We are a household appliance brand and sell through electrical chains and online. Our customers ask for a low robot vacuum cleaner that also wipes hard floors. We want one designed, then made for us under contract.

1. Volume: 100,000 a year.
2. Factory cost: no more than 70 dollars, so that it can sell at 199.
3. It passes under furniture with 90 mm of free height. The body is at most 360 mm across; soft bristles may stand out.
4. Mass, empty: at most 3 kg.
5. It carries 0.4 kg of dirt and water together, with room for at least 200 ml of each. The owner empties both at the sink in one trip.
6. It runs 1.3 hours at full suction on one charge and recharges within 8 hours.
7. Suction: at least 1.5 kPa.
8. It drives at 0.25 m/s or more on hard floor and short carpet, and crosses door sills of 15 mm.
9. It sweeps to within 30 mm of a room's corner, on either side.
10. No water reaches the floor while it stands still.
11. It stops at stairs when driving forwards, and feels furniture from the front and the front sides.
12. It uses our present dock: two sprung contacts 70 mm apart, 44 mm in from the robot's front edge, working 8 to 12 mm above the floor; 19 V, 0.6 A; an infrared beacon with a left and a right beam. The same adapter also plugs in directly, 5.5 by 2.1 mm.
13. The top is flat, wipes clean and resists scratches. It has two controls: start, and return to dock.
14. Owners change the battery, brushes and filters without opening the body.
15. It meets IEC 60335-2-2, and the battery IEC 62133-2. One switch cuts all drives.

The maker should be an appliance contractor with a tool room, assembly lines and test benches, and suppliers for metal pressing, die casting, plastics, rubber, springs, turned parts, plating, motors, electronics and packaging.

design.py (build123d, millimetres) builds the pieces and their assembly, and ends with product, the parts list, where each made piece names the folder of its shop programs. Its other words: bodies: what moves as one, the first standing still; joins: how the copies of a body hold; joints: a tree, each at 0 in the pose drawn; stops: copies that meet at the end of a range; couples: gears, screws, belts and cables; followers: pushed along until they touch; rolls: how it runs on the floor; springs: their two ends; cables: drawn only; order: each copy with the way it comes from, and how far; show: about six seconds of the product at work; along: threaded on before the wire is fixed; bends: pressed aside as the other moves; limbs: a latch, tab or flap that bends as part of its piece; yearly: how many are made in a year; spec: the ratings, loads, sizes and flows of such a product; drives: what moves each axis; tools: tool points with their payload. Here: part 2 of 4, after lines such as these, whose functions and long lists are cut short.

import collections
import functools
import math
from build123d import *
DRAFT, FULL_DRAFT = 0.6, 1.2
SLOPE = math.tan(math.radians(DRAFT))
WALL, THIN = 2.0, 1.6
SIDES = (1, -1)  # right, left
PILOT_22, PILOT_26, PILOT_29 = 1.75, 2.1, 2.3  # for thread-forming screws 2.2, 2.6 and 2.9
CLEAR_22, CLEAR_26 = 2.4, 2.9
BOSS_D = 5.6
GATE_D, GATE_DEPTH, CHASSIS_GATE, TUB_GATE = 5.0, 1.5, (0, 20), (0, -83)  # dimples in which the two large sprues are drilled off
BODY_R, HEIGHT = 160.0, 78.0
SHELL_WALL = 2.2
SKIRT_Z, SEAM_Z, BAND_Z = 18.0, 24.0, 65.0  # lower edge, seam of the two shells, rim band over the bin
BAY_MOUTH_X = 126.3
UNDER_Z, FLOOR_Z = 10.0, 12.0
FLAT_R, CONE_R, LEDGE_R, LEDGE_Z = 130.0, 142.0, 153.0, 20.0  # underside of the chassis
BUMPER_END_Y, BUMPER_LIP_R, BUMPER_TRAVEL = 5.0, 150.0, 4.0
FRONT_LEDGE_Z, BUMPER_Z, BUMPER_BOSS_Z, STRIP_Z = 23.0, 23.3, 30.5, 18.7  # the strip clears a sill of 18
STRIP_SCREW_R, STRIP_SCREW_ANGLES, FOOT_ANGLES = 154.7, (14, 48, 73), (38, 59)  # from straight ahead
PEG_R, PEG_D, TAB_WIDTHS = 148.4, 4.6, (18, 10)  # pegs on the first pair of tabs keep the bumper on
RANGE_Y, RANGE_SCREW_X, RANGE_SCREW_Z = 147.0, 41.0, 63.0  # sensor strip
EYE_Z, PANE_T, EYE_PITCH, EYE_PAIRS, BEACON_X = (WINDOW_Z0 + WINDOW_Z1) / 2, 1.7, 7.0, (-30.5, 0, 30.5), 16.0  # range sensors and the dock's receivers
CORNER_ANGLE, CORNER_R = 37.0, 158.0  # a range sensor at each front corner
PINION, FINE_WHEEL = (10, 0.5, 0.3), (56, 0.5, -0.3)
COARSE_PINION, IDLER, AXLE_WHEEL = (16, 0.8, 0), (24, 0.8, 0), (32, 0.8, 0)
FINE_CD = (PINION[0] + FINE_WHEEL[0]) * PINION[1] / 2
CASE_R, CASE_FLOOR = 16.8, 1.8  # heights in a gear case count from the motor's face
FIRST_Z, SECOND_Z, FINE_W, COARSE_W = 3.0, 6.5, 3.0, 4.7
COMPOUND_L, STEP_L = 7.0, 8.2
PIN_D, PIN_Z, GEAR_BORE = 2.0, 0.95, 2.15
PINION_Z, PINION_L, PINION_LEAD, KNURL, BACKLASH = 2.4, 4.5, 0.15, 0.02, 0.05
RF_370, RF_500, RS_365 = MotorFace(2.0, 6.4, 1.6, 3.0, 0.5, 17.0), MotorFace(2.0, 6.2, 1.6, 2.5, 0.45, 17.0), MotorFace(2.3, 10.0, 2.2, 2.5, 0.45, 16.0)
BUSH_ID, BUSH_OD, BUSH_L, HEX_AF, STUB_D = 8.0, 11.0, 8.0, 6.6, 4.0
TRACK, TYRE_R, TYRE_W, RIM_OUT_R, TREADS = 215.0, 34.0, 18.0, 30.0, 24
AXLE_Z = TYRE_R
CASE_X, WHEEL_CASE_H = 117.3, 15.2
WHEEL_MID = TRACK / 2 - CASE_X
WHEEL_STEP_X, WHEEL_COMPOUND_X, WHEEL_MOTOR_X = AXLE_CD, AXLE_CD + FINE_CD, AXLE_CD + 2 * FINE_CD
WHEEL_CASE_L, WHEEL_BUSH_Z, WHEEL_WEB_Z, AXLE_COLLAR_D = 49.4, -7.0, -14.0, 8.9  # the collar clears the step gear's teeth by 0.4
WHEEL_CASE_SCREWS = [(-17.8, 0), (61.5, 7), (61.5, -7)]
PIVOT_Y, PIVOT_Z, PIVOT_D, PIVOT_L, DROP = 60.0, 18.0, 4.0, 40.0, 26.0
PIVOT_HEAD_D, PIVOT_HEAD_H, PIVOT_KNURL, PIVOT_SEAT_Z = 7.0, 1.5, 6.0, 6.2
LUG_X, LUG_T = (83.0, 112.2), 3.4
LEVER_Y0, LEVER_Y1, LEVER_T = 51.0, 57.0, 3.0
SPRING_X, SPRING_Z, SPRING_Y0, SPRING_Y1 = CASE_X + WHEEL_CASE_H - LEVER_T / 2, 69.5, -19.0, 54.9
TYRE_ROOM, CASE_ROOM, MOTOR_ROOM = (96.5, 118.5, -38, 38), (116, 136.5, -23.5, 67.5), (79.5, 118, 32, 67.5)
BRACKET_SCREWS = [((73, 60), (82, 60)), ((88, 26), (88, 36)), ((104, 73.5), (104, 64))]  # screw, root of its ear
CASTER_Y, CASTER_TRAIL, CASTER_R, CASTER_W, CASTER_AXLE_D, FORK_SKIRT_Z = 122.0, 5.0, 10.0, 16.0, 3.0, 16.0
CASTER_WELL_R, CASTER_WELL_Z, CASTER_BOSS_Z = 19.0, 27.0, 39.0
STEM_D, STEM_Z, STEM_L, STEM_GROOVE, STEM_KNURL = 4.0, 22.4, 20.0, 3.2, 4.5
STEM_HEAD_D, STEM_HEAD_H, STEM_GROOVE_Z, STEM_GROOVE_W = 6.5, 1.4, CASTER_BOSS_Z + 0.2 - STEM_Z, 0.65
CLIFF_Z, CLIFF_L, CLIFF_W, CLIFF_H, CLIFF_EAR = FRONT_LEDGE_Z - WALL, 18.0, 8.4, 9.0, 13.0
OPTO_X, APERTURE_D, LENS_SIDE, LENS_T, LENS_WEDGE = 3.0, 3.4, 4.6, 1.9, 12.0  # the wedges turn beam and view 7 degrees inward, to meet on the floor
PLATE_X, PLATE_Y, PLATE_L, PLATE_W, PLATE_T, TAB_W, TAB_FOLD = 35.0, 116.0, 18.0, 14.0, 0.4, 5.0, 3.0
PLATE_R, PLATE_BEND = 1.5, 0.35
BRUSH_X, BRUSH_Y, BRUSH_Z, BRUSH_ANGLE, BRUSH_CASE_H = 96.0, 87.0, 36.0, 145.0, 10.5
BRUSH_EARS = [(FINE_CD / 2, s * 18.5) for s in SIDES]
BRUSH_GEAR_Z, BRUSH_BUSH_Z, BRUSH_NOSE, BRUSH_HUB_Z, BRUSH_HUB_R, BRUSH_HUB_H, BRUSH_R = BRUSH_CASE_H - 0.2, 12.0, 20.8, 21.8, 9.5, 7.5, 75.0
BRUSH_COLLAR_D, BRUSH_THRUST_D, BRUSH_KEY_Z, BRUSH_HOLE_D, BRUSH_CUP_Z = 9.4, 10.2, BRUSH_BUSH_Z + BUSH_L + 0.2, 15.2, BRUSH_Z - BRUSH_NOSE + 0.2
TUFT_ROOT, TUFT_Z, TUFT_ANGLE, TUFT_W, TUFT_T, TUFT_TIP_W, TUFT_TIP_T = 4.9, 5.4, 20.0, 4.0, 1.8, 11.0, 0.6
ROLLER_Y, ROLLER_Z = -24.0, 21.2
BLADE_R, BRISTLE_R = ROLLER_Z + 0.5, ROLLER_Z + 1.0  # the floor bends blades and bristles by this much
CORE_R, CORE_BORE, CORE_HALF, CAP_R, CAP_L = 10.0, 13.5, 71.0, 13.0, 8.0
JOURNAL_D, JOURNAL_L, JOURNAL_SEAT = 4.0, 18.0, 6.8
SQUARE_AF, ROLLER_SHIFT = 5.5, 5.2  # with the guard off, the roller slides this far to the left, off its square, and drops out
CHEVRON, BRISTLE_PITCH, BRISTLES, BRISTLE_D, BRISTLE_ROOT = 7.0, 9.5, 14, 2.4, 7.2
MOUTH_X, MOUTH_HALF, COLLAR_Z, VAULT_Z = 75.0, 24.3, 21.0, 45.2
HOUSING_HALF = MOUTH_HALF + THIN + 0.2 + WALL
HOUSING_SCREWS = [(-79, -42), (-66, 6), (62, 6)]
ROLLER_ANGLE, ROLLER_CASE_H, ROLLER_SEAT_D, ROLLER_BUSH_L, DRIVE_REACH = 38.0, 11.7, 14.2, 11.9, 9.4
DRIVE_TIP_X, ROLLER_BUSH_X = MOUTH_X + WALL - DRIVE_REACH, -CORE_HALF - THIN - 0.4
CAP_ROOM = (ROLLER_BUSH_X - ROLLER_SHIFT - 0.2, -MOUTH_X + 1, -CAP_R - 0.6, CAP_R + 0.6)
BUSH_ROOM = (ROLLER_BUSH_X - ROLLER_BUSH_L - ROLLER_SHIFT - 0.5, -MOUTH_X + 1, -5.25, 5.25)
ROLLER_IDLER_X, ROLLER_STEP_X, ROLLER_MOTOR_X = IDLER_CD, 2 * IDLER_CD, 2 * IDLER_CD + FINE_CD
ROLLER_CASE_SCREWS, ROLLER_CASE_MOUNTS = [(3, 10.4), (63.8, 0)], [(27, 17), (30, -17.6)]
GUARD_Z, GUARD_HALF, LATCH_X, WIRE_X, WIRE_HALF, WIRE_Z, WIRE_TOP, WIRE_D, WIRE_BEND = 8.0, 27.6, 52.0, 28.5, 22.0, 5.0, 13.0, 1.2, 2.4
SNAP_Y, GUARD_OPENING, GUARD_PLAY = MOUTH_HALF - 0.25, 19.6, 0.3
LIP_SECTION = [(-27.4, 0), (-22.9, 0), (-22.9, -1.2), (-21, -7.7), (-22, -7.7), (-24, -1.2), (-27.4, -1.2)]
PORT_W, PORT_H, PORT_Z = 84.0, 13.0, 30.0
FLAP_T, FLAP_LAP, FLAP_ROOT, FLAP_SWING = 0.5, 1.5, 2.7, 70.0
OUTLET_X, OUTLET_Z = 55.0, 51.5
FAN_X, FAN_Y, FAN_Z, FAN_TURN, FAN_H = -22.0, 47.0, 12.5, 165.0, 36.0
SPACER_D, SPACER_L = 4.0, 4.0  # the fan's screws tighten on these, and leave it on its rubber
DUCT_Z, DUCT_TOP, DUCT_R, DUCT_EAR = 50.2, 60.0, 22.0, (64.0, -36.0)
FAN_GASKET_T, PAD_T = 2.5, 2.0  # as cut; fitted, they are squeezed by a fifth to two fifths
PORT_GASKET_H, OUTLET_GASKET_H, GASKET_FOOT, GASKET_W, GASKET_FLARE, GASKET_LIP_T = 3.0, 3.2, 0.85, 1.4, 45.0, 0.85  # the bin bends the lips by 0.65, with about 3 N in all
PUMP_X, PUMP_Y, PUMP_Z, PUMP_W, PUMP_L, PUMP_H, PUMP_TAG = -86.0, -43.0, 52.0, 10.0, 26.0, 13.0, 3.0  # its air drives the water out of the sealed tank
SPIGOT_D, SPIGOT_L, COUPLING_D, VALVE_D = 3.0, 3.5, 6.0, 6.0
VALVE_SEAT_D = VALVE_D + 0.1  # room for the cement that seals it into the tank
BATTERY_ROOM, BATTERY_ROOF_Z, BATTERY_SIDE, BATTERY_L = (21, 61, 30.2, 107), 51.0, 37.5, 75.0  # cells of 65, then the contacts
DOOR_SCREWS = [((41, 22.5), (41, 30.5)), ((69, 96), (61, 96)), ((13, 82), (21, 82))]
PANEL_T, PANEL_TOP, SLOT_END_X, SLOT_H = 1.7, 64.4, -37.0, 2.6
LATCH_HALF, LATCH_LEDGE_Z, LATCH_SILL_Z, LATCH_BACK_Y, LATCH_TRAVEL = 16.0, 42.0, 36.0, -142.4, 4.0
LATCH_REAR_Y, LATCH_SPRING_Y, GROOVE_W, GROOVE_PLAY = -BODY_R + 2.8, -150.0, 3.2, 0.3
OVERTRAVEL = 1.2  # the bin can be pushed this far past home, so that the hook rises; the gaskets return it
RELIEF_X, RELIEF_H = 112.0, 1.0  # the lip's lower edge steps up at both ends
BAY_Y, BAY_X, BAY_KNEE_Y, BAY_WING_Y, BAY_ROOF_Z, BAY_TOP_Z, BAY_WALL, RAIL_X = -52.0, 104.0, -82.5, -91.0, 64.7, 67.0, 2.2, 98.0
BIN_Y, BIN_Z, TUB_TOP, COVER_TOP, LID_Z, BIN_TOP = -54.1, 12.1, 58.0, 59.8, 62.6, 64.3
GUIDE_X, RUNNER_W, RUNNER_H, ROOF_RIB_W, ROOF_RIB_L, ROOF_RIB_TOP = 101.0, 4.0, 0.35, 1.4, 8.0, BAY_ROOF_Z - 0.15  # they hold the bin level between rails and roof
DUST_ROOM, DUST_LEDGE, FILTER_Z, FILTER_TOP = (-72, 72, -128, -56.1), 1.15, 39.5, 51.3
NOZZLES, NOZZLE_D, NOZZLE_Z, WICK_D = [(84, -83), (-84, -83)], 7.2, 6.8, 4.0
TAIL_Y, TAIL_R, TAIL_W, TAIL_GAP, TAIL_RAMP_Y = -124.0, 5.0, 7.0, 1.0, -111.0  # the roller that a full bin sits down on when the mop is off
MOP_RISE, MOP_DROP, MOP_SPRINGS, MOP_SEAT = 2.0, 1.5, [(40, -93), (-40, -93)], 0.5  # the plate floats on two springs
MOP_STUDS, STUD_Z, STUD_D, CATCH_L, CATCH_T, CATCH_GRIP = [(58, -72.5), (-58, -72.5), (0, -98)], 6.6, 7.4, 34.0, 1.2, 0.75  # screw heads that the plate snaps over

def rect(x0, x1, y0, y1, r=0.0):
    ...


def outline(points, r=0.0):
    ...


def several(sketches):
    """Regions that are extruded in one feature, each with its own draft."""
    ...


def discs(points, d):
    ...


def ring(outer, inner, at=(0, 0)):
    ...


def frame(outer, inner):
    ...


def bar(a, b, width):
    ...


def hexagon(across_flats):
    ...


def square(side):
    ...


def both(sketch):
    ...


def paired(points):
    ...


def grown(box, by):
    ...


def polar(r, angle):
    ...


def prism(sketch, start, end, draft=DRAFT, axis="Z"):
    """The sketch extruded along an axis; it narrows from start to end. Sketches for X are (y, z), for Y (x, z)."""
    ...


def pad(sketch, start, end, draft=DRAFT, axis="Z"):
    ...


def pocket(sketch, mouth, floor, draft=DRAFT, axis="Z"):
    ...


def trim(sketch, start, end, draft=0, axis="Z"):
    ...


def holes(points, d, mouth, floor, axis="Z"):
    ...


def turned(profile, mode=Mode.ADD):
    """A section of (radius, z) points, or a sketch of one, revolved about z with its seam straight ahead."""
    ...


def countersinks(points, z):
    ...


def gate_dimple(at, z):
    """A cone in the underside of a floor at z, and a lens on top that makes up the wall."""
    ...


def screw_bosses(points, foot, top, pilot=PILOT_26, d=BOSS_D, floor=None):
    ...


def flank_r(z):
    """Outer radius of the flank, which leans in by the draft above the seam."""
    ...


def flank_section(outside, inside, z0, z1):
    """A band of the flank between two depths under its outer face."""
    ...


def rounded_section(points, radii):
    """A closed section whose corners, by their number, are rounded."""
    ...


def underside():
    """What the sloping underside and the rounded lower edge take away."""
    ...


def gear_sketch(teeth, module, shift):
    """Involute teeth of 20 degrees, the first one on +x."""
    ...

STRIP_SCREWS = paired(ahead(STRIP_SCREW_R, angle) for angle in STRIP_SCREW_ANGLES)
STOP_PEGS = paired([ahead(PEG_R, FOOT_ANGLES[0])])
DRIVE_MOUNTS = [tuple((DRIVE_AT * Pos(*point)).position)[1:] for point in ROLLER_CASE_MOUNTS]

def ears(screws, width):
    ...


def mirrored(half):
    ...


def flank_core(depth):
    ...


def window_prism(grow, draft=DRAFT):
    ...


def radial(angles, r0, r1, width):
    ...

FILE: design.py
def make_bumper_window():
    with BuildPart() as hollow:
        add(window_prism(-1.6))
        add(flank_core(PANE_T), mode=Mode.INTERSECT)
    with BuildPart() as flange:
        turned(flank_section(SHELL_WALL + 0.03, SHELL_WALL + 1.4, SEAM_Z, BAND_Z))
        add(window_prism(1.8, 0), mode=Mode.INTERSECT)
    with BuildPart() as p:
        turned(flank_section(0, SHELL_WALL + 0.6, SEAM_Z, BAND_Z))
        add(window_prism(0), mode=Mode.INTERSECT)
        add(flange.part)
        add(hollow.part, mode=Mode.SUBTRACT)
    return p.part


def make_sensor_shroud():
    """Opaque cells from the board to the window: one for each LED and each eye, and a half-hooded one for each of the dock's receivers, which so hears its own side only."""
    web, z0, z1 = 1.2, EYE_Z - 4, EYE_Z + 4
    cells = [sorted((x + s * web / 2, x + s * (EYE_PITCH - web / 2))) for x in EYE_PAIRS for s in SIDES]
    inner, outer, end = EYE_PITCH + web / 2, EYE_PAIRS[-1] - EYE_PITCH - web / 2, EYE_PAIRS[-1] + EYE_PITCH + web / 2
    with BuildPart() as hoods:
        pad(both(rect(inner, outer, z0, z1)), RANGE_Y, BODY_R, axis="Y")
        add(flank_core(PANE_T + web), mode=Mode.INTERSECT)
    with BuildPart() as p:
        pad(rect(-end, end, z0 - web, z1 + web, 1), RANGE_Y, BODY_R, axis="Y")
        add(flank_core(PANE_T + 0.03), mode=Mode.INTERSECT)
        add(hoods.part, mode=Mode.SUBTRACT)
        pocket(several([*(rect(*cell, z0, z1) for cell in cells), both(rect(BEACON_X - 0.5, outer, z0, z1))]), RANGE_Y, BODY_R, axis="Y")
    return p.part


def make_bumper_strip():
    flange_z, outer_r = FRONT_LEDGE_Z - WALL - 0.3, flank_r(BUMPER_Z)
    with BuildPart() as p:
        turned([(LEDGE_R - 2, STRIP_Z), (outer_r - 2.6, STRIP_Z), (outer_r - 0.1, BUMPER_Z - 1.6), (outer_r, BUMPER_Z), (outer_r - WALL, BUMPER_Z), (outer_r - 3, flange_z), (LEDGE_R - 2, flange_z)])
        trim(rect(-170, 170, BUMPER_END_Y, 170), BUMPER_Z + 0.5, 0, DRAFT)
        pad(several(radial([angle], PEG_R - 2.6, LEDGE_R, width) for angle, width in zip(FOOT_ANGLES, TAB_WIDTHS)), STRIP_Z, flange_z, 0)
        pad(discs(STOP_PEGS, PEG_D), flange_z, FRONT_LEDGE_Z, 0)
        pad(discs(STOP_PEGS, PEG_D + 0.5), flange_z, flange_z + 0.25, 45)
        pocket(discs(STOP_PEGS, 1.8), STRIP_Z, FRONT_LEDGE_Z - 1.4)
        pad(discs(STRIP_SCREWS, 5.4), flange_z - 1, BUMPER_Z)
        holes(STRIP_SCREWS, CLEAR_22, STRIP_Z, BUMPER_Z)
        pocket(discs(STRIP_SCREWS, 4.6), STRIP_Z, STRIP_Z + 1.3, 45)
    return p.part


def make_battery_door():
    with BuildPart() as p:
        pad(several([rect(*grown(BATTERY_ROOM, 1.65), 4.2), ears(DOOR_SCREWS, 7.9)]), UNDER_Z, FLOOR_Z, 0)
        pad(several(rect(*sorted((x + s * 0.2, x + s * 1.2)), BATTERY_ROOM[2] + 3, BATTERY_ROOM[3] - 3) for x, s in zip(BATTERY_ROOM, SIDES)), FLOOR_Z, FLOOR_Z + 1.5, 0)
        countersinks([screw for screw, _ in DOOR_SCREWS], UNDER_Z)
    return p.part


def sensor_cells(floor):
    """An opaque box with a cell for the LED and one for the phototransistor, each with its aperture. The board lies on z = CLIFF_H."""
    pad(rect(-CLIFF_L / 2, CLIFF_L / 2, -CLIFF_W / 2, CLIFF_W / 2, 1.5), CLIFF_H, 0)
    pad(bar((CLIFF_L / 2 - 0.5, 0), (CLIFF_EAR, 0), 6), CLIFF_H - 1.5, CLIFF_H, 0)
    pocket(both(rect(0.6, CLIFF_L / 2 - 1.2, -CLIFF_W / 2 + 1.2, CLIFF_W / 2 - 1.2, 0.5)), CLIFF_H, floor)
    holes(paired([(OPTO_X, 0)]), APERTURE_D, floor, 0)


def make_cliff_holder():
    """The wall between the cells runs on between the two lenses."""
    with BuildPart() as p:
        sensor_cells(LENS_T + 1.2)
        pocket(both(Pos(OPTO_X) * square(LENS_SIDE + 0.1)), 0, LENS_T, 0)
        holes([(CLIFF_EAR, 0)], CLEAR_22, CLIFF_H, 0)
    return p.part


def make_cliff_lens():
    """A wedge, thick toward -x; its flat face is z = 0."""
    half = LENS_SIDE / 2
    with BuildPart() as p:
        pad(outline([(-half, 0), (-half, -LENS_T), (half, LENS_SIDE * math.tan(math.radians(LENS_WEDGE)) - LENS_T), (half, 0)]), -half, half, 0, "Y")
    return p.part


def make_corner_holder():
    """Its face is curved to lie on the bumper's window."""
    with BuildPart() as p:
        sensor_cells(1.5)
        pad(discs([(CLIFF_EAR, 0)], 4.8), CLIFF_H - 1.5, 1.5)
        holes([(CLIFF_EAR, 0)], PILOT_22, CLIFF_H, 0)
        trim(discs([(0, CORNER_R)], 2 * CORNER_R), -CLIFF_W, CLIFF_W, axis="Y")
    return p.part


def plate_section(folded):
    """Half of a charging plate's section across its tabs; z = 0 is the face that lies on the chassis."""
    x, t, r, top = PLATE_L / 2, PLATE_T, PLATE_BEND, FLOOR_Z - UNDER_Z
    if folded:
        points = [(0, -t), (x, -t), (x, top + t), (x - TAB_FOLD - t, top + t), (x - TAB_FOLD - t, top), (x - t, top), (x - t, 0), (0, 0)]
        return rounded_section(points, {1: r + t, 2: r + t, 5: r, 6: r})
    top += t + TAB_FOLD - (2 - math.pi / 2) * (r + t / 2)
    return rounded_section([(0, -t), (x, -t), (x, top), (x - t, top), (x - t, 0), (0, 0)], {1: r + t, 4: r})


def make_charging_plate(folded=True):
    with BuildPart() as p:
        pad(rect(-PLATE_L / 2 + 1, PLATE_L / 2 - 1, -PLATE_W / 2, PLATE_W / 2, PLATE_R), -PLATE_T, 0, 0)
        pad(both(plate_section(folded)), -TAB_W / 2, TAB_W / 2, 0, "Y")
    return p.part


# ---- Caster
def make_caster_fork():
    top, cheek = CASTER_WELL_Z - 1.4, CASTER_W / 2 + 0.4
    with BuildPart() as p:
        turned([(STEM_D / 2 - 0.03, STEM_Z), (3.6, STEM_Z), (3.8, top - 1.8), (15.3, top - 1.8), (15.7, FORK_SKIRT_Z), (17.3, FORK_SKIRT_Z), (16.9, top - 0.8), (16.1, top),
                (4.2, top), (4, CASTER_WELL_Z), (STEM_D / 2 - 0.03, CASTER_WELL_Z)])
        pad(both(rect(cheek, cheek + 2.6, -12.6, 12.6)), top - 1, FORK_SKIRT_Z)
        pad(both(rect(cheek + 0.1, cheek + 2.5, -CASTER_TRAIL - 4, -CASTER_TRAIL + 4)), FORK_SKIRT_Z, CASTER_R - 3.6)
        holes([(-CASTER_TRAIL, CASTER_R)], CASTER_AXLE_D - 0.04, -12, 12, "X")
    return p.part


def make_caster_roller():
    half = CASTER_W / 2
    with BuildPart() as p:
        with BuildSketch(Plane.YZ):
            with BuildLine():
                ThreePointArc((CASTER_R - 2, -half + 0.5), (CASTER_R, 0), (CASTER_R - 2, half - 0.5))
                for s in SIDES:
                    Polyline(*((r, s * z) for r, z in [(CASTER_R - 2, half - 0.5), (6.6, half - 0.5), (6.5, 1), (3.3, 1), (3.2, half), (1.68, half), (1.58, 0)]))
            make_face()
        revolve(axis=Axis.Z)
    return p.part


def headed(d, length, head_d, head_h):
    """The section of a pin with a flat head, whose underside is z = 0."""
    return [(0, -head_h), (head_d / 2 - 0.3, -head_h), (head_d / 2, -head_h + 0.3), (head_d / 2, 0), (d / 2, 0), (d / 2, length - 0.5), (d / 2 - 0.4, length), (0, length)]


STEM_SECTION = headed(STEM_D, STEM_L, STEM_HEAD_D, STEM_HEAD_H)


def make_caster_stem():
    with BuildPart() as p:
        turned(STEM_SECTION)
        pocket(ring(STEM_HEAD_D, STEM_GROOVE), STEM_GROOVE_Z, STEM_GROOVE_Z + STEM_GROOVE_W, 0)  # DIN 6799 3.2
    return p.part


# ================================================================ Gears and gear cases, drawn with z along the shafts
def pinion_for(motor):
    with BuildPart() as p:
        pad(gear_sketch(*PINION), 0, PINION_L, 0)
        holes([(0, 0)], motor.shaft, 0, PINION_L)
        chamfer(p.edges().filter_by(GeomType.CIRCLE).sort_by_distance((0, 0, 0))[0], PINION_LEAD)
    return p.part


def make_pinion():
    """For the wheels' and the side brushes' motors, whose shafts are alike."""
    return pinion_for(RF_370)


def make_roller_pinion():
    return pinion_for(RS_365)


def cluster(pinion, length):
    with BuildPart() as p:
        pad(gear_sketch(*FINE_WHEEL), 0, FINE_W, 0)
        pad(gear_sketch(*pinion), FINE_W, length, 0)
        pocket(ring(23.5, 5.6), 0, 1.2)
        holes([(0, 0)], GEAR_BORE, 0, length)
    return p.part


def make_compound_gear():
    return cluster(PINION, COMPOUND_L)


def make_step_gear():
    with BuildPart() as p:
        add(cluster(COARSE_PINION, STEP_L))
        pocket(ring(8.2, 5), STEP_L, FINE_W + 0.5)
    return p.part


def make_idler_gear():
    with BuildPart() as p:
        pad(gear_sketch(*IDLER), 0, COARSE_W, 0)
        pocket(ring(13.6, 5.6), COARSE_W, 2)
        holes([(0, 0)], GEAR_BORE, 0, COARSE_W)
    return p.part


def output_gear(gear, width, bush, key, key_from, key_to, pilot, collar=None, play=0.14, draft=DRAFT):
    """A gear with its hollow shaft, which runs in a bush that starts at the height bush and ends in the section key. z = 0 is the gear's face on the shaft's side."""
    with BuildPart() as p:
        pad(gear_sketch(*gear), 0, -width, 0)
        pad(discs([(0, 0)], BUSH_ID - play), bush, key_from, draft)
        if collar:
            pad(discs([(0, 0)], collar), 0, bush)
        pad(key, key_from, key_to)
        pocket(discs([(0, 0)], STUB_D + 0.25), -width, key_to - 10.5)
        holes([(0, 0)], pilot, key_to, key_to - 9)
    return p.part


def make_axle_gear():
    face = WHEEL_CASE_H - 0.5 - COARSE_W
    with BuildPart() as p:
        add(output_gear(AXLE_WHEEL, COARSE_W, face - WHEEL_BUSH_Z - BUSH_L - 0.2, hexagon(HEX_AF), face - WHEEL_BUSH_Z + 1.2, face - WHEEL_WEB_Z, PILOT_26, AXLE_COLLAR_D))
        pocket(ring(20, 8.4), -COARSE_W, -2)
    return p.part


def make_brush_gear():
    """It has no second bearing, so its journal is parallel and the bush lies close under the teeth."""
    face = BRUSH_GEAR_Z
    return output_gear(FINE_WHEEL, FINE_W, BRUSH_BUSH_Z - 0.1 - face, hexagon(HEX_AF), BRUSH_KEY_Z - face, BRUSH_HUB_Z + 4.2 - face, PILOT_22, BRUSH_COLLAR_D, play=0.12, draft=0)


def make_roller_gear():
    return output_gear(COARSE_PINION, COARSE_W, 0, square(SQUARE_AF), SECOND_Z + 3.2, SECOND_Z + DRIVE_REACH, 2.4)


def gear_tray(outside, inside, height, motor, motor_x, pins):
    """A gear case's cup: the motor's seat, and a boss for each pin (x, top of the boss, its diameter)."""
    with BuildPart() as p:
        pad(outside, height, 0, FULL_DRAFT)
        pocket(inside, height, CASE_FLOOR, FULL_DRAFT)
        for x, top, d in pins:
            pad(discs([(x, 0)], d), CASE_FLOOR, top)
            holes([(x, 0)], PIN_D + 0.02, top, PIN_Z - 0.05)
        holes([(motor_x, 0)], motor.boss + 0.1, 0, CASE_FLOOR)
        holes([(motor_x, s * motor.centres / 2) for s in SIDES], motor.screw + 0.2, 0, CASE_FLOOR)
    return p.part


def gear_lid(outside, height, pin_length, pins, screws, clearance):
    """A gear case's cover, with a thrust boss for each pin (x, end of its gear)."""
    with BuildPart() as p:
        pad(outside, height, height + THIN, 0)
        pad(discs([(x, 0) for x, _ in pins], 5.2), height + THIN, PIN_Z + pin_length + 1.1)
        for x, end in pins:
            pad(discs([(x, 0)], 4.6), height, end + 0.15)
            holes([(x, 0)], PIN_D + 0.04, end, PIN_Z + pin_length + 0.05)
        holes(screws, clearance, height, height + THIN)
    return p.part


def bush_seat(start, end, bush_z, d=14.4):
    """A boss from the case's wall at start to its nose at end; the bush lies from bush_z toward the case."""
    way = 1 if end > start else -1
    pad(discs([(0, 0)], d), start, end)
    holes([(0, 0)], BUSH_ID + 0.6, start - 2 * way, end)
    holes([(0, 0)], BUSH_OD - 0.09, bush_z - way * BUSH_L, bush_z)


# ---- Drive wheels
def wheel_case_plan(grow=0.0):
    return bar((0, 0), (WHEEL_CASE_L, 0), 2 * (CASE_R + grow))


@functools.cache
def make_right_wheel_case():
    pivot = (PIVOT_Y, PIVOT_Z - AXLE_Z)
    lever = [(LEVER_Y0, 50), (LEVER_Y1, 48.9), (LEVER_Y1, 60), (LEVER_Y0 + 3, SPRING_Z - 3.5), (LEVER_Y0 + 3, SPRING_Z + 0.8), (LEVER_Y0 + 5, SPRING_Z + 1.6), (LEVER_Y0 + 5, SPRING_Z + 3), (LEVER_Y0, SPRING_Z + 3)]
    with BuildPart() as p:
        add(gear_tray(wheel_case_plan(), wheel_case_plan(-THIN), WHEEL_CASE_H, RF_370, WHEEL_MOTOR_X, [(WHEEL_COMPOUND_X, FIRST_Z - 0.15, 5), (WHEEL_STEP_X, SECOND_Z - 0.15, 3.9)]))
        pad(discs(WHEEL_CASE_SCREWS[:1], 5.2), WHEEL_CASE_H, WHEEL_CASE_H - 8)
        pad(discs(WHEEL_CASE_SCREWS[1:], 4.9), CASE_FLOOR, WHEEL_CASE_H)
        holes(WHEEL_CASE_SCREWS, PILOT_22, WHEEL_CASE_H, WHEEL_CASE_H - 8)
        bush_seat(CASE_FLOOR, WHEEL_BUSH_Z - 0.9, WHEEL_BUSH_Z)
        pocket(discs([(0, 0)], BUSH_OD + 0.4), CASE_FLOOR, WHEEL_BUSH_Z + BUSH_L)
        pad(discs([pivot], 8.2), WHEEL_CASE_H, LUG_X[1] + LUG_T + 0.15 - CASE_X, FULL_DRAFT)
        holes([pivot], PIVOT_D - 0.04, -3, PIVOT_SEAT_Z)
        pocket(discs([pivot], PIVOT_D + 0.4), WHEEL_CASE_H, PIVOT_SEAT_Z + THIN)
        pad(outline([(y, z - AXLE_Z) for y, z in lever]), WHEEL_CASE_H, WHEEL_CASE_H - LEVER_T, 0)
    return p.part


def make_left_wheel_case():
    with BuildPart() as p:
        add(make_right_wheel_case())
        mirror(about=Plane.XZ, mode=Mode.REPLACE)
    return p.part


def make_wheel_case_cover():
    plan = several([wheel_case_plan(), discs(WHEEL_CASE_SCREWS[:1], 5.2)])
    with BuildPart() as p:
        add(gear_lid(plan, WHEEL_CASE_H, 16, [(WHEEL_COMPOUND_X, FIRST_Z + COMPOUND_L), (WHEEL_STEP_X, SECOND_Z + STEP_L)], WHEEL_CASE_SCREWS, CLEAR_22))
        axle_stub(WHEEL_CASE_H)
    return p.part


def axle_stub(height):
    """The cover's journal in the output gear, on a thrust ring."""
    pad(discs([(0, 0)], 7.6), height, height - 0.35, 0)
    pad(discs([(0, 0)], STUB_D), height, height - 4.5)
    pocket(discs([(0, 0)], 1.8), height + THIN, height - 3.2)


@functools.cache
def make_wheel():
    """z = 0 is the tyre's middle; the dish opens toward the gear case."""
    half, web = TYRE_W / 2, WHEEL_WEB_Z - WHEEL_MID
    with BuildPart() as p:
        turned([(CLEAR_26 / 2, web - WALL), (RIM_OUT_R - 5, web - WALL), (RIM_OUT_R - 2.6, -half), (RIM_OUT_R - 0.2, -half), (RIM_OUT_R, -1.2), (RIM_OUT_R + 0.9, -1), (RIM_OUT_R + 0.9, 1), (RIM_OUT_R, 1.2),
                (RIM_OUT_R - 0.2, half), (RIM_OUT_R - 1.7, half), (RIM_OUT_R - 2, -half + WALL), (RIM_OUT_R - 4.2, web), (CLEAR_26 / 2, web)])
        pad(discs([(0, 0)], 11.4), web, WHEEL_BUSH_Z - 1.2 - WHEEL_MID)
        for inner, outer, foot in ((5.2, RIM_OUT_R - 3.2, web - 1.6), (RIM_OUT_R - 3.6, RIM_OUT_R - 1.2, -half + 1.6)):
            pad(several(Rot(Z=60 * k) * rect(inner, outer, -0.6 - (web - foot) * SLOPE, 0.6 + (web - foot) * SLOPE) for k in range(6)), foot, web + 4)
        pocket(hexagon(HEX_AF + 0.2), 3, web)
    return p.part


def make_tyre():
    half = TYRE_W / 2
    with BuildPart() as p:
        for s in SIDES:
            pad(discs([(0, 0)], 2 * TYRE_R - 3), 0, s * half)
            pad(several(Rot(Z=(k + (s < 0) / 2) * 360 / TREADS) * tread() for k in range(TREADS)), 0, s * half)
        add(make_wheel(), mode=Mode.SUBTRACT)
        holes([(0, 0)], 2 * RIM_OUT_R - 1, -half, half)
    return p.part


def tread():
    with BuildSketch() as s:
        add(outline([(TYRE_R - 2.2, -3.4), (TYRE_R + 0.5, -2.6), (TYRE_R + 0.5, 2.6), (TYRE_R - 2.2, 3.4)]))
        Circle(TYRE_R, mode=Mode.INTERSECT)
    return s.sketch


@functools.cache
def make_right_wheel_bracket():
    x0, _, y0, y1 = grown(MOTOR_ROOM, -0.25)
    with BuildPart() as p:
        pad(several(rect(x, x + LUG_T, PIVOT_Y - 4.8, PIVOT_Y + 4.8) for x in LUG_X), FLOOR_Z, PIVOT_Z + 4.4)
        pocket(several(outline([(PIVOT_Y + s * 1.8, PIVOT_Z + 4.6), (PIVOT_Y + s * 5.4, PIVOT_Z + 4.6), (PIVOT_Y + s * 5.4, PIVOT_Z + 1)]) for s in SIDES), x0, CASE_X, 0, "X")
        pad(several([rounded_section([(x0, y0), (TYRE_ROOM[0] - 0.5, y0), (TYRE_ROOM[0] - 0.5, TYRE_ROOM[3] - 1), (LUG_X[1] + LUG_T, TYRE_ROOM[3] - 1), (LUG_X[1] + LUG_T, y1), (x0, y1)], {0: 1.8, 5: 1.8}),
                     ears(BRACKET_SCREWS, 7.9)]), UNDER_Z, FLOOR_Z, 0)
        pad(rect(LUG_X[0] + 1, LUG_X[1] + 1, PIVOT_Y - 0.7, PIVOT_Y + 0.7), FLOOR_Z, PIVOT_Z - 3.2)
        holes([(PIVOT_Y, PIVOT_Z)], PIVOT_D + 0.2, x0, CASE_X, "X")
        countersinks([screw for screw, _ in BRACKET_SCREWS], UNDER_Z)
    return p.part


def make_left_wheel_bracket():
    with BuildPart() as p:
        add(make_right_wheel_bracket())
        mirror(about=Plane.YZ, mode=Mode.REPLACE)
    return p.part


PIVOT_SECTION = headed(PIVOT_D, PIVOT_L, PIVOT_HEAD_D, PIVOT_HEAD_H)


def make_pivot_shaft():
    with BuildPart() as p:
        turned(PIVOT_SECTION)
    return p.part


# ---- Side brushes: the motor stands over the output gear
def brush_case_plan(grow=0.0):
    return discs([(0, 0), (FINE_CD, 0)], 2 * (CASE_R + grow))


def brush_ears():
    return several(bar(ear, (ear[0], 0.8 * ear[1]), 6.2) for ear in BRUSH_EARS)


def make_brush_case():
    with BuildPart() as p:
        add(gear_tray(brush_case_plan(), brush_case_plan(-THIN), BRUSH_CASE_H, RF_500, 0, [(FINE_CD, FIRST_Z - 0.15, 5)]))
        pad(brush_ears(), BRUSH_CASE_H, BRUSH_CASE_H - WALL, 0)
        pocket(brush_case_plan(-THIN), BRUSH_CASE_H, BRUSH_CASE_H - WALL - 0.5)
        holes(BRUSH_EARS, CLEAR_26, 0, BRUSH_CASE_H)
    return p.part


def make_brush_base():
    with BuildPart() as p:
        add(gear_lid(several([brush_case_plan(), brush_ears()]), BRUSH_CASE_H, 12, [(FINE_CD, FIRST_Z + COMPOUND_L)], BRUSH_EARS, CLEAR_26))
        pad(discs([(0, 0)], 14.8), BRUSH_CASE_H, BRUSH_NOSE, FULL_DRAFT)
        holes([(0, 0)], BUSH_OD - 0.09, BRUSH_NOSE, BRUSH_BUSH_Z)
        pocket(discs([(0, 0)], BUSH_OD + 0.5), BRUSH_NOSE, BRUSH_NOSE - 1.5, 12)
        pocket(discs([(0, 0)], BRUSH_COLLAR_D + 0.5), BRUSH_CASE_H, BRUSH_BUSH_Z + 1)
    return p.part


def tuft_drop(x):
    """How far under the hub's top face the middle of a straight tuft lies."""
    return TUFT_Z + (x - BRUSH_HUB_R) * math.tan(math.radians(TUFT_ANGLE))


@functools.cache
def make_brush_tuft(on_floor=True):
    """A bundle of nylon bristles along +x; z = 0 is the hub's top face and z runs down. It is moulded in straight; the floor bends its tip up by 15 mm, and lays it flat."""
    start = BRUSH_HUB_R + 2.5
    bend = on_floor * (tuft_drop(BRUSH_R) + TUFT_TIP_T / 2 - (BRUSH_Z - BRUSH_HUB_Z))
    stations = [(TUFT_ROOT, 0), *((start + k / 4 * (BRUSH_R - start), k / 4) for k in range(5))]
    with BuildPart() as p:
        for x, share in stations if on_floor else stations[:2] + stations[-1:]:
            with BuildSketch(Plane.YZ.offset(x)):
                with Locations((0, tuft_drop(x) - bend * share ** 2 * (3 - share) / 2)):
                    Rectangle(TUFT_W + share * (TUFT_TIP_W - TUFT_W), TUFT_T + share * (TUFT_TIP_T - TUFT_T))
        loft(ruled=True)
    return p.part


TUFT_AT = [Rot(Z=120 * k) for k in range(3)]

def make_brush_hub():
    """It runs in a cup of the chassis, and only its cone stands out. The ring on top bears on the bush."""
    r, h, top = BRUSH_HUB_R, BRUSH_HUB_H, BRUSH_KEY_Z - BRUSH_HUB_Z
    with BuildPart() as p:
        turned([(0, top), (BRUSH_THRUST_D / 2 - 0.05, top), (BRUSH_THRUST_D / 2, 0), (r - 0.1, 0), (r, TUFT_Z), (r - 0.6, TUFT_Z + 1), (r - 3, h), (2.3, h), (2.2, h - 2.1), (CLEAR_22 / 2, h - 2.1), (CLEAR_22 / 2, 2), (0, 2)])
        pocket(hexagon(HEX_AF + 0.2), top, 4.2)
        pocket(frame(ring(2 * r - 3, 11.4), several(place * rect(0, r, -TUFT_W / 2 - 1.3, TUFT_W / 2 + 1.3) for place in TUFT_AT)), 0, h - 2)
        add([place * make_brush_tuft() for place in TUFT_AT], mode=Mode.SUBTRACT)
    return p.part


# ---- Roller drive
def roller_case_plan(grow=0.0):
    sizes = [(0, 9.0), (ROLLER_IDLER_X, 12.8), (ROLLER_STEP_X, CASE_R), (ROLLER_MOTOR_X, 14.2)]
    return several(discs([(x, 0)], 2 * (r + grow * (0.85 if x == 0 else 1))) for x, r in sizes)


def make_roller_case():
    with BuildPart() as p:
        add(gear_tray(roller_case_plan(), roller_case_plan(-THIN), ROLLER_CASE_H, RS_365, ROLLER_MOTOR_X, [(ROLLER_STEP_X, FIRST_Z - 0.15, 5), (ROLLER_IDLER_X, FIRST_Z - 0.15, 5)]))
        pad(discs(ROLLER_CASE_SCREWS, 5.2), ROLLER_CASE_H, ROLLER_CASE_H - 8)
        pad(discs([(ROLLER_IDLER_X - 1, s * 3.2) for s in SIDES], 2.2), CASE_FLOOR, SECOND_Z - 0.15)  # keep the idler off the step gear's wheel
        pad(discs(ROLLER_CASE_MOUNTS, 5.2), ROLLER_CASE_H, 0, FULL_DRAFT)
        pocket(discs(ROLLER_CASE_MOUNTS, 2.2), ROLLER_CASE_H, 8.2)
        holes(ROLLER_CASE_SCREWS, PILOT_22, ROLLER_CASE_H, ROLLER_CASE_H - 8)
        holes(ROLLER_CASE_MOUNTS, PILOT_22, 0, 7)
        pad(discs([(0, 0)], 15.6), CASE_FLOOR, SECOND_Z - 0.4)
        bush_seat(0, -2.6, SECOND_Z - 0.2 - BUSH_L, 14)
        holes([(0, 0)], BUSH_OD - 0.09, SECOND_Z, 0)
    return p.part


def make_roller_case_cover():
    plan = several([roller_case_plan(), discs(ROLLER_CASE_SCREWS, 5.2)])
    with BuildPart() as p:
        add(gear_lid(plan, ROLLER_CASE_H, 12, [(ROLLER_STEP_X, FIRST_Z + STEP_L), (ROLLER_IDLER_X, SECOND_Z + COARSE_W)], ROLLER_CASE_SCREWS, CLEAR_22))
        axle_stub(ROLLER_CASE_H)
    return p.part


# ================================================================ Roller, drawn about its axis x
def bristle_places():
    """Two chevron rows of tufts, whose ends lead and sweep toward the middle: x and the angle about the axis."""
    xs = [(k - (BRISTLES - 1) / 2) * BRISTLE_PITCH for k in range(BRISTLES)]
    return [(x, row + 26 * (1 - 2 * abs(x) / (CORE_HALF - 3))) for row in (90, 270) for x in xs]


BRISTLE_AT = [Pos(X=x) * Rot(X=angle) * Pos(Z=BRISTLE_ROOT) for x, angle in bristle_places()]


@functools.cache
def make_roller_core(drilled=True):
    with BuildPart() as p:
        pad(discs([(0, 0)], 2 * CORE_R), -CORE_HALF, CORE_HALF, 0, "X")
        for s in SIDES:
            pocket(discs([(0, 0)], CORE_BORE), s * CORE_HALF, 0, axis="X")
        pocket(rect(-CORE_R, CORE_R, -1.3, 1.3), CORE_HALF, CORE_HALF - 2.5, 0, "X")
        if drilled:
            add([place * tool for place in BRISTLE_AT for tool in prism(discs([(0, 0)], BRISTLE_D), -2, 4, 0)], mode=Mode.SUBTRACT)
    return p.part


def make_bristle_tuft():
    with BuildPart() as p:
        length = BRISTLE_R - BRISTLE_ROOT
        turned([(0, 0), (BRISTLE_D / 2 + 0.04, 0), (BRISTLE_D / 2 + 0.04, 3), (2, length), (0, length)])
    return p.part


def make_roller_blades():
    end = CORE_HALF - 3
    chevron = outline([(-end, CHEVRON - 0.9), (0, -CHEVRON - 0.9), (end, CHEVRON - 0.9), (end, CHEVRON + 0.9), (0, -CHEVRON + 0.9), (-end, CHEVRON + 0.9)])
    with BuildPart() as blade:
        pad(chevron, 0, BLADE_R, 0.8)
        trim(discs([(0, 0)], 2 * BLADE_R), -CORE_HALF, CORE_HALF, axis="X")
        pocket(both(rect(WIRE_X - 2.6, WIRE_X + 2.6, -15, 15)), BLADE_R + 1, 13.5)
    with BuildPart() as p:
        add([blade.part, blade.part.rotate(Axis.X, 180)])
        for x0, x1 in [(-end - 0.4, -end + 2.6), (-1.5, 1.5), (end - 2.6, end + 0.4)]:
            pad(discs([(0, 0)], 2 * CORE_R + 3), x0, x1, 0, "X")
        holes([(0, 0)], 2 * CORE_R, -CORE_HALF, CORE_HALF, "X")
    return p.part


def roller_cap():
    """z = 0 is the core's end; the plug points to -z, into it."""
    pad(discs([(0, 0)], 2 * CAP_R), 0, THIN, 0)
    pad(ring(2 * CAP_R, 2 * CAP_R - 2.2), 0, -2, 0)
    pad(discs([(0, 0)], CORE_BORE - 0.06), 0, -CAP_L)


def make_drive_cap():
    """The shaft's square bears in 4.5 mm of the socket, behind a lead-in."""
    with BuildPart() as p:
        roller_cap()
        pad(rect(-CORE_R + 0.3, CORE_R - 0.3, -1.2, 1.2), 0, -2.3, 0)
        pocket(square(SQUARE_AF + 0.1), THIN, DRIVE_TIP_X - CORE_HALF - 0.8)
        pocket(square(SQUARE_AF + 1.1), THIN, THIN - 0.6, 45)
        pocket(ring(CORE_BORE - 2.4, 3), -CAP_L, -CAP_L + 1.4)
    return p.part


def make_idle_cap():
    with BuildPart() as p:
        roller_cap()
        pocket(ring(CORE_BORE - 2.7, JOURNAL_D + 3.4), -CAP_L, -0.3)
        add(Pos(Z=-JOURNAL_SEAT) * dowel(JOURNAL_D, JOURNAL_L), mode=Mode.SUBTRACT)
    return p.part


def make_roller_bush():
    with BuildPart() as p:
        pad(rect(-5, 5, -5, 5, 2.5), 0, ROLLER_BUSH_L)
        pocket(discs([(0, 0)], JOURNAL_D + 0.35), 0, ROLLER_BUSH_L - 2)
    return p.part


def make_roller_housing():
    """z as in the robot, y from the roller's axis."""
    inner = (-MOUTH_X, MOUTH_X, -HOUSING_HALF + WALL, HOUSING_HALF - WALL)
    roof, end = VAULT_Z + WALL, MOUTH_X + WALL
    bosses = [(x, y - ROLLER_Y) for x, y in HOUSING_SCREWS]
    mounts = [(y - ROLLER_Y, z) for y, z in DRIVE_MOUNTS]
    with BuildPart() as room:
        pad(rect(*inner), FLOOR_Z, VAULT_Z)
        fillet(room.edges().filter_by(Axis.X).group_by(Axis.Z)[-1].sort_by(Axis.Y)[-1], 22)
    with BuildPart() as p:
        pad(rect(-end, end + 1, -HOUSING_HALF, HOUSING_HALF), FLOOR_Z, roof)
        fillet(p.edges().filter_by(Axis.X).group_by(Axis.Z)[-1].sort_by(Axis.Y)[-1], 24)
        # The right end wall carries the gear case; fins close the bay's front beside the duct
        pad(rect(end - 2.4, end + 1, 0, mounts[1][0] + 4), FLOOR_Z, mounts[1][1] + 4)
        pad(rect(end - 2.4, end + 1, mounts[0][0] - 5, mounts[0][0] + 4), FLOOR_Z, mounts[0][1] + 4)
        pad(both(rect(OUTLET_X + 5, end - 0.4, -HOUSING_HALF + 0.3, -HOUSING_HALF + 2.2)), roof - 1, BAY_ROOF_Z)
        pocket(rect(-40, 60, 0, 70), end, end + 3, 0, "X")
        # The left end wall has the rooms that the idle end slides into, and over them the pump's cradle
        pad(rect(*grown(CAP_ROOM, WALL)), FLOOR_Z, ROLLER_Z + CAP_ROOM[3] + WALL)
        pad(rect(PUMP_X - PUMP_W / 2 - 2, PUMP_X + PUMP_W / 2 + 2, *grown(BUSH_ROOM, WALL)[2:]), FLOOR_Z, PUMP_Z + 2)
        pocket(rect(PUMP_X - PUMP_W / 2 - 0.2, PUMP_X + PUMP_W / 2 + 0.2, -10, 10), PUMP_Z + 2, PUMP_Z - PUMP_H / 2)
        pocket(rect(PUMP_X - PUMP_W / 2, PUMP_X + PUMP_W / 2, *BUSH_ROOM[2:]), PUMP_Z, ROLLER_Z + 5.1 + WALL)
        pad(discs(bosses, BOSS_D), FLOOR_Z, LEDGE_Z)
        add(room.part, mode=Mode.SUBTRACT)
        holes(bosses, PILOT_26, FLOOR_Z, LEDGE_Z - 1)
        screw_bosses(paired([(DUCT_EAR[0], DUCT_EAR[1] - ROLLER_Y)]), roof, DUCT_TOP)
        pocket(rect(*CAP_ROOM), FLOOR_Z, ROLLER_Z + CAP_ROOM[3])
        pocket(rect(*BUSH_ROOM), FLOOR_Z, ROLLER_Z + 5.1)
        holes([(0, ROLLER_Z)], ROLLER_SEAT_D, MOUTH_X - 1, end, "X")
        holes(mounts, CLEAR_22, MOUTH_X - 1, end, "X")
        pocket(port(), -HOUSING_HALF - 1, -HOUSING_HALF + 3, 0, "Y")
    return p.part


def port(grow=0.0):
    reach = (PORT_W - PORT_H) / 2
    return bar((-reach, PORT_Z), (reach, PORT_Z), PORT_H + 2 * grow)


def barb_windows(inward=0.0):
    return both(several(rect(LATCH_X - 4, LATCH_X + 4, *sorted((s * (SNAP_Y - inward), s * (SNAP_Y + 1.8)))) for s in SIDES))


def make_roller_guard():
    """z as in the robot, y from the roller's axis."""
    wires = paired((WIRE_X, s * WIRE_HALF) for s in SIDES)
    back, face, bush_end = SNAP_Y - 1.3, SNAP_Y, ROLLER_BUSH_X - ROLLER_BUSH_L
    arm = outline([(back - 0.2, UNDER_Z), (face, UNDER_Z), (face + 0.1, COLLAR_Z), (face + 0.7, COLLAR_Z + 0.6), (face + 0.7, COLLAR_Z + 1.1), (back + 0.9, COLLAR_Z + 3.3), (back + 0.1, COLLAR_Z + 3.3)])
    with BuildPart() as arms:
        pad(both(arm), -MOUTH_X, MOUTH_X, 0, "X")
        trim(both(rect(LATCH_X - 4, LATCH_X + 4, -GUARD_HALF, GUARD_HALF)), UNDER_Z, COLLAR_Z + 4, DRAFT)
    with BuildPart() as p:
        pad(rect(BUSH_ROOM[0] - 2.5, MOUTH_X + 4, -GUARD_HALF, GUARD_HALF, 3), UNDER_Z, GUARD_Z, 0)
        pad(both(bar((LATCH_X - 6, GUARD_HALF), (LATCH_X + 6, GUARD_HALF), 7)), UNDER_Z - 0.8, GUARD_Z, 0)
        pocket(rect(-MOUTH_X + 0.5, MOUTH_X - 0.5, -GUARD_OPENING, GUARD_OPENING, 2), GUARD_Z, UNDER_Z, 0)
        pad(discs(wires, 3.6), UNDER_Z, WIRE_TOP + 1)
        pocket(discs(wires, WIRE_D + 0.16), GUARD_Z, WIRE_TOP)
        # A key in each corner of the mouth; a rib under the roller's bush, and a wall behind it that keeps the roller on its drive
        pad(both(several(rect(MOUTH_X - GUARD_PLAY - THIN, MOUTH_X - GUARD_PLAY, *sorted((s * (GUARD_OPENING + 0.4), s * (MOUTH_HALF - 0.8)))) for s in SIDES)), UNDER_Z, UNDER_Z + 3, 2)
        pad(rect(bush_end - 1, -MOUTH_X - 1.5, -1, 1), UNDER_Z, ROLLER_Z - 5.1)
        pad(rect(bush_end - 2.1, bush_end - 0.1, -4.5, 4.5), UNDER_Z, ROLLER_Z + 1)
        # Four snap arms, each over the window that forms its barb. A pull on the tabs ramps the front pair off, and then the rear pair
        pocket(barb_windows(), UNDER_Z, GUARD_Z, -FULL_DRAFT)
        add(arms.part)
    return p.part


def make_guard_wire():
    with BuildPart() as p:
        with BuildLine() as path:
            FilletPolyline((0, -WIRE_HALF, WIRE_TOP), (0, -WIRE_HALF, WIRE_Z), (0, WIRE_HALF, WIRE_Z), (0, WIRE_HALF, WIRE_TOP), radius=WIRE_BEND)
        with BuildSketch(Plane((0, -WIRE_HALF, WIRE_TOP))):
            Circle(WIRE_D / 2)
        sweep(path=path.line)
    return p.part


def make_guard_lip():
    with BuildPart() as p:
        pad(outline(LIP_SECTION), -MOUTH_X, MOUTH_X, 0, "X")
    return p.part


# ================================================================ Duct and gaskets
def duct_plan(inset=0.0, rear=BAY_Y):
    """From the wide mouth at the bin to the round end over the fan."""
    x, r = OUTLET_X + THIN - inset, DUCT_R - inset
    corners = [(s * x, DUCT_EAR[1] - 4 - 0.3 * inset) for s in SIDES]

    def tangent(point, side):
        dx, dy = point[0] - FAN_X, point[1] - FAN_Y
        dx, dy = polar(r, math.degrees(math.atan2(dy, dx) + side * math.acos(r / math.hypot(dx, dy))))
        return FAN_X + dx, FAN_Y + dy

    right, left = tangent(corners[0], 1), tangent(corners[1], -1)
    with BuildSketch() as s:
        with BuildLine():
            Polyline(left, corners[1], (-x, rear), (x, rear), corners[0], right)
            ThreePointArc(right, (FAN_X, FAN_Y + r), left)
        make_face()
    return s.sketch


def make_duct():
    with BuildPart() as p:
        pad(duct_plan(), DUCT_Z, DUCT_TOP)
        pad(rect(-OUTLET_X - 4, OUTLET_X + 4, BAY_Y, BAY_Y + THIN), DUCT_Z, DUCT_TOP)
        pad(rect(-OUTLET_X - 4, OUTLET_X + 4, BAY_Y, BAY_Y + THIN), DUCT_Z, VAULT_Z + WALL + 0.1)
        pocket(duct_plan(THIN - 0.1, BAY_Y - 3), DUCT_TOP, OUTLET_Z)
        pad(ring(44, 41, (FAN_X, FAN_Y)), DUCT_Z, DUCT_Z - 2.8, 0)  # centres the duct on the gasket and the fan's collar
        holes([(FAN_X, FAN_Y)], 28, DUCT_Z, OUTLET_Z)
    return p.part


def make_duct_cover():
    with BuildPart() as p:
        pad(several([duct_plan(), rect(-OUTLET_X - 4, OUTLET_X + 4, BAY_Y, BAY_Y + THIN), both(bar(DUCT_EAR, (OUTLET_X - 6, DUCT_EAR[1]), 8))]), DUCT_TOP, DUCT_TOP + THIN, 0)
        pad(frame(duct_plan(THIN + 0.1), duct_plan(THIN + 1.3, BAY_Y + THIN)), DUCT_TOP, TUB_TOP + 0.2, 0)
        holes(paired([DUCT_EAR]), CLEAR_26, DUCT_TOP, DUCT_TOP + THIN)
    return p.part


def sheet(sketch, thickness):
    with BuildPart() as p:
        pad(sketch, 0, thickness, 0)
    return p.part


def sealing_lip(plan, root, tip, flare, thickness):
    """A thin lip that flares from plan(0), its outer edge at the height root. plan(d) is that edge grown by d."""
    with BuildPart() as p:
        pad(plan(0), root, tip, -flare)
        pocket(plan(-thickness / math.cos(math.radians(flare))), root, tip, -flare)
    return p.part


def lip_gasket(plan, height):
    """Its foot is glued round the opening plan(0); suction draws its lip onto the bin."""
    with BuildPart() as p:
        pad(frame(plan(GASKET_W), plan(0)), 0, GASKET_FOOT, 0)
        add(sealing_lip(lambda d: plan(GASKET_W + d), GASKET_FOOT / 2, height, GASKET_FLARE, GASKET_LIP_T))
    return p.part


def make_port_gasket():
    return lip_gasket(lambda d: port(0.3 + d), PORT_GASKET_H)


def make_outlet_gasket():
    return lip_gasket(lambda d: rect(*grown((-OUTLET_X, OUTLET_X, OUTLET_Z, TUB_TOP + 0.2), d), 1.5 + d), OUTLET_GASKET_H)


def make_port_flap():
    """It hangs from its glued upper edge, y = 0, inside the bin's port; the air lifts it."""
    return sheet(rect(-PORT_W / 2 - FLAP_LAP, PORT_W / 2 + FLAP_LAP, PORT_Z - PORT_H / 2 - FLAP_LAP - FILTER_Z + 0.2, 0, 2), FLAP_T)


def make_pump_coupling():
    """z = 0 is the mouth that the bin's valve enters; the pump's spigot stays in the other end."""
    r, bore, wall, length = COUPLING_D / 2, SPIGOT_D / 2 - 0.12, BAY_WALL, PUMP_Y - BAY_Y
    with BuildPart() as p:
        turned([(bore + 0.8, 0), (r, 0), (r + 0.03, wall), (r + 1.5, wall), (r + 1.5, wall + 1.2), (r, wall + 1.2), (r - 0.2, length), (bore, length), (bore, 1)])
    return p.part


def make_fan_gasket():
    return sheet(ring(40, 28), FAN_GASKET_T)


def make_fan_mount():
    return sheet(ring(9, SPACER_D), PAD_T)


def make_battery_pad():
    return sheet(rect(-10, 10, -22, 22, 2), PAD_T)


def make_felt_ring():
    return sheet(ring(17, BRUSH_THRUST_D + 0.2), BRUSH_HUB_Z - BRUSH_NOSE)


# ================================================================ Bin: a dust chamber inside a water tank
def bin_plan(inset=0.0, r=None):
    side, tip = BAY_X - 0.4 - inset, BAY_MOUTH_X - 0.4 - 1.5 * inset
    knee, wing = BAY_KNEE_Y - OVERTRAVEL - 0.2 - 0.7 * inset, BAY_WING_Y - OVERTRAVEL - 0.4 - 0.5 * inset
    with BuildSketch() as s:
        add(mirrored([(side, BIN_Y - inset), (side, knee), (tip, wing), (tip, -170)]))
        Circle(r or flank_r(BIN_Z) - PANEL_T - inset, mode=Mode.INTERSECT)
    return s.sketch


def water_plan(inset=1.7):
    with BuildSketch() as s:
        add(bin_plan(inset))
        add(rect(*grown(DUST_ROOM, inset - 0.3)), mode=Mode.SUBTRACT)
        add(rect(DUST_ROOM[0] - inset + 0.3, DUST_ROOM[1] + inset - 0.3, -60, 0), mode=Mode.SUBTRACT)
        add(rect(-LATCH_HALF - 1.8 - inset, LATCH_HALF + 1.8 + inset, -170, LATCH_BACK_Y + 0.3 + inset), mode=Mode.SUBTRACT)
    return s.sketch


def latch_room():
    """The latch's well, with a groove for each of its guide flanges."""
    side, groove, y = LATCH_HALF - 1.2, LATCH_HALF + 2.1, LATCH_BACK_Y + 0.6
    return mirrored([(groove, y), (groove, y - GROOVE_W), (side, y - GROOVE_W), (side, y - 5), (LATCH_HALF + 0.9, y - 5), (LATCH_HALF + 0.9, -165)])


def tail_cheeks():
    """They carry the tail roller's pin, and ramp it over a sill."""
    low = TAIL_GAP + 2.2
    section = [(TAIL_RAMP_Y, BIN_Z), (TAIL_Y + 1.2, low), (TAIL_Y - 3, low), (TAIL_Y - 7, BIN_Z)]
    with BuildPart() as p:
        pad(rounded_section(section, {1: 3, 2: 2}), -TAIL_W, TAIL_W, 0, "X")
        trim(both(rect(TAIL_W / 2 + 0.2, TAIL_W / 2 + 2.6, -BODY_R, 0)), BIN_Z, 0, DRAFT)
        holes([(TAIL_Y, TAIL_GAP + TAIL_R)], PIN_D - 0.02, -TAIL_W, TAIL_W, "X")
    return p.part


def make_bin_tub():
    floor = BIN_Z + WALL
    runner = outline([(BIN_Y - 1, BIN_Z), (BAY_KNEE_Y + 0.5, BIN_Z - RUNNER_H), (BAY_KNEE_Y - 1, BIN_Z)])
    with BuildPart() as pan:
        turned([(0, BIN_Z), (BODY_R - 0.1, BIN_Z), (BODY_R, SEAM_Z), (BODY_R - WALL - 0.3, SEAM_Z), (BODY_R - WALL - 0.4, LEDGE_Z), (CONE_R - 0.6, LEDGE_Z), (FLAT_R + 2.5, floor), (0, floor)])
        trim(bin_plan(0, 170), BIN_Z, BAND_Z, DRAFT)
    with BuildPart() as sill:
        turned([(BODY_R, SEAM_Z), (flank_r(LATCH_SILL_Z), LATCH_SILL_Z), (BODY_R - WALL, LATCH_SILL_Z), (BODY_R - WALL - 0.3, SEAM_Z)])
        trim(rect(-LATCH_HALF, LATCH_HALF, -170, -150), SEAM_Z - 2, BAND_Z, DRAFT)
    with BuildPart() as reliefs:
        pad(both(outline([(RELIEF_X - 2, SKIRT_Z - RELIEF_H), (RELIEF_X + 2, SKIRT_Z + RELIEF_H), (BODY_R, SKIRT_Z + RELIEF_H), (BODY_R, SKIRT_Z - RELIEF_H)])), -BODY_R, BAY_KNEE_Y, 0, "Y")
        holes([(0, 0)], 2 * (BODY_R - 3), BIN_Z, SEAM_Z)
    with BuildPart() as p:
        pad(bin_plan(), BIN_Z, TUB_TOP)
        pocket(water_plan(), TUB_TOP, BIN_Z - 1)
        pocket(rect(*DUST_ROOM, 3), TUB_TOP, FILTER_Z)
        pocket(rect(*grown(DUST_ROOM, -DUST_LEDGE), 2), FILTER_Z, BIN_Z - 1)
        pad(both(rect(LATCH_HALF - 2, LATCH_HALF + 2.3, -156.5, LATCH_BACK_Y - 2.8)), TUB_TOP, BIN_TOP)
        pocket(latch_room(), BIN_TOP, BIN_Z - 1)
        add([pan.part, sill.part])
        pad(both(rect(89, 91, BIN_Y - 1, BAY_Y - OVERTRAVEL)), BIN_Z, BIN_Z + 8)  # stops against the bay's front wall
        underside()
        add(reliefs.part, mode=Mode.SUBTRACT)
        pad(discs([(0, LATCH_SPRING_Y)], 5.2), LEDGE_Z, LEDGE_Z + 10)
        pocket(discs([(0, LATCH_SPRING_Y)], 2.4), LEDGE_Z + 10, LEDGE_Z)
        pocket(rect(-OUTLET_X, OUTLET_X, BIN_Y - 3, BIN_Y + 1), TUB_TOP, OUTLET_Z)
        pocket(port(), BIN_Y + 1, BIN_Y - 4.5, axis="Y")
        holes([(PUMP_X, PUMP_Z)], VALVE_SEAT_D, BIN_Y + 1, BIN_Y - 3, "Y")
        # Underneath: runners that make up the rails' draft, the nozzles, which guide the mop plate too, bosses for its studs, seats for its springs
        for s in SIDES:
            pad(runner, s * (GUIDE_X - RUNNER_W / 2), s * (GUIDE_X + RUNNER_W / 2), 0, "X")
        pad(discs(NOZZLES, NOZZLE_D), BIN_Z, NOZZLE_Z + 0.4)
        pad(discs(NOZZLES, NOZZLE_D - 0.2), NOZZLE_Z + 0.4, NOZZLE_Z, 35)
        holes(NOZZLES, WICK_D, NOZZLE_Z, floor)
        screw_bosses(MOP_STUDS, BIN_Z, STUD_Z, PILOT_22, 5, floor=floor - 1.2)
        pocket(discs(MOP_SPRINGS, MOP_SPRING[0] + 1.6), BIN_Z, BIN_Z + MOP_SEAT, 45)
        add(tail_cheeks())
        gate_dimple(TUB_GATE, BIN_Z)
    return p.part


def make_tail_roller():
    half, bore = TAIL_W / 2, PIN_D / 2 + 0.1
    with BuildPart() as p:
        turned([(bore + 0.05, -half), (2.2, -half), (2.3, -1.2), (TAIL_R - 1.5, -1.2), (TAIL_R - 1.4, -half + 0.3), (TAIL_R - 0.3, -half + 0.3), (TAIL_R, 0), (TAIL_R - 0.3, half - 0.3), (TAIL_R - 1.4, half - 0.3),
                (TAIL_R - 1.5, 1.2), (2.3, 1.2), (2.2, half), (bore + 0.05, half), (bore, 0)])
    return p.part


def bin_panel(side):
    with BuildPart() as p:
        turned(flank_section(0, PANEL_T - 0.04, SEAM_Z + 0.15, PANEL_TOP))
        trim(rect(*sorted((side * (LATCH_HALF + 0.4), side * (BAY_MOUTH_X - 0.6))), -170, -80), 0, HEIGHT)
    return p.part


def make_right_bin_panel():
    return bin_panel(1)


def make_left_bin_panel():
    with BuildPart() as p:
        add(bin_panel(-1))
        pocket(rect(-BODY_R, SLOT_END_X, -170, -80), PANEL_TOP + 1, PANEL_TOP - SLOT_H, 0)
    return p.part
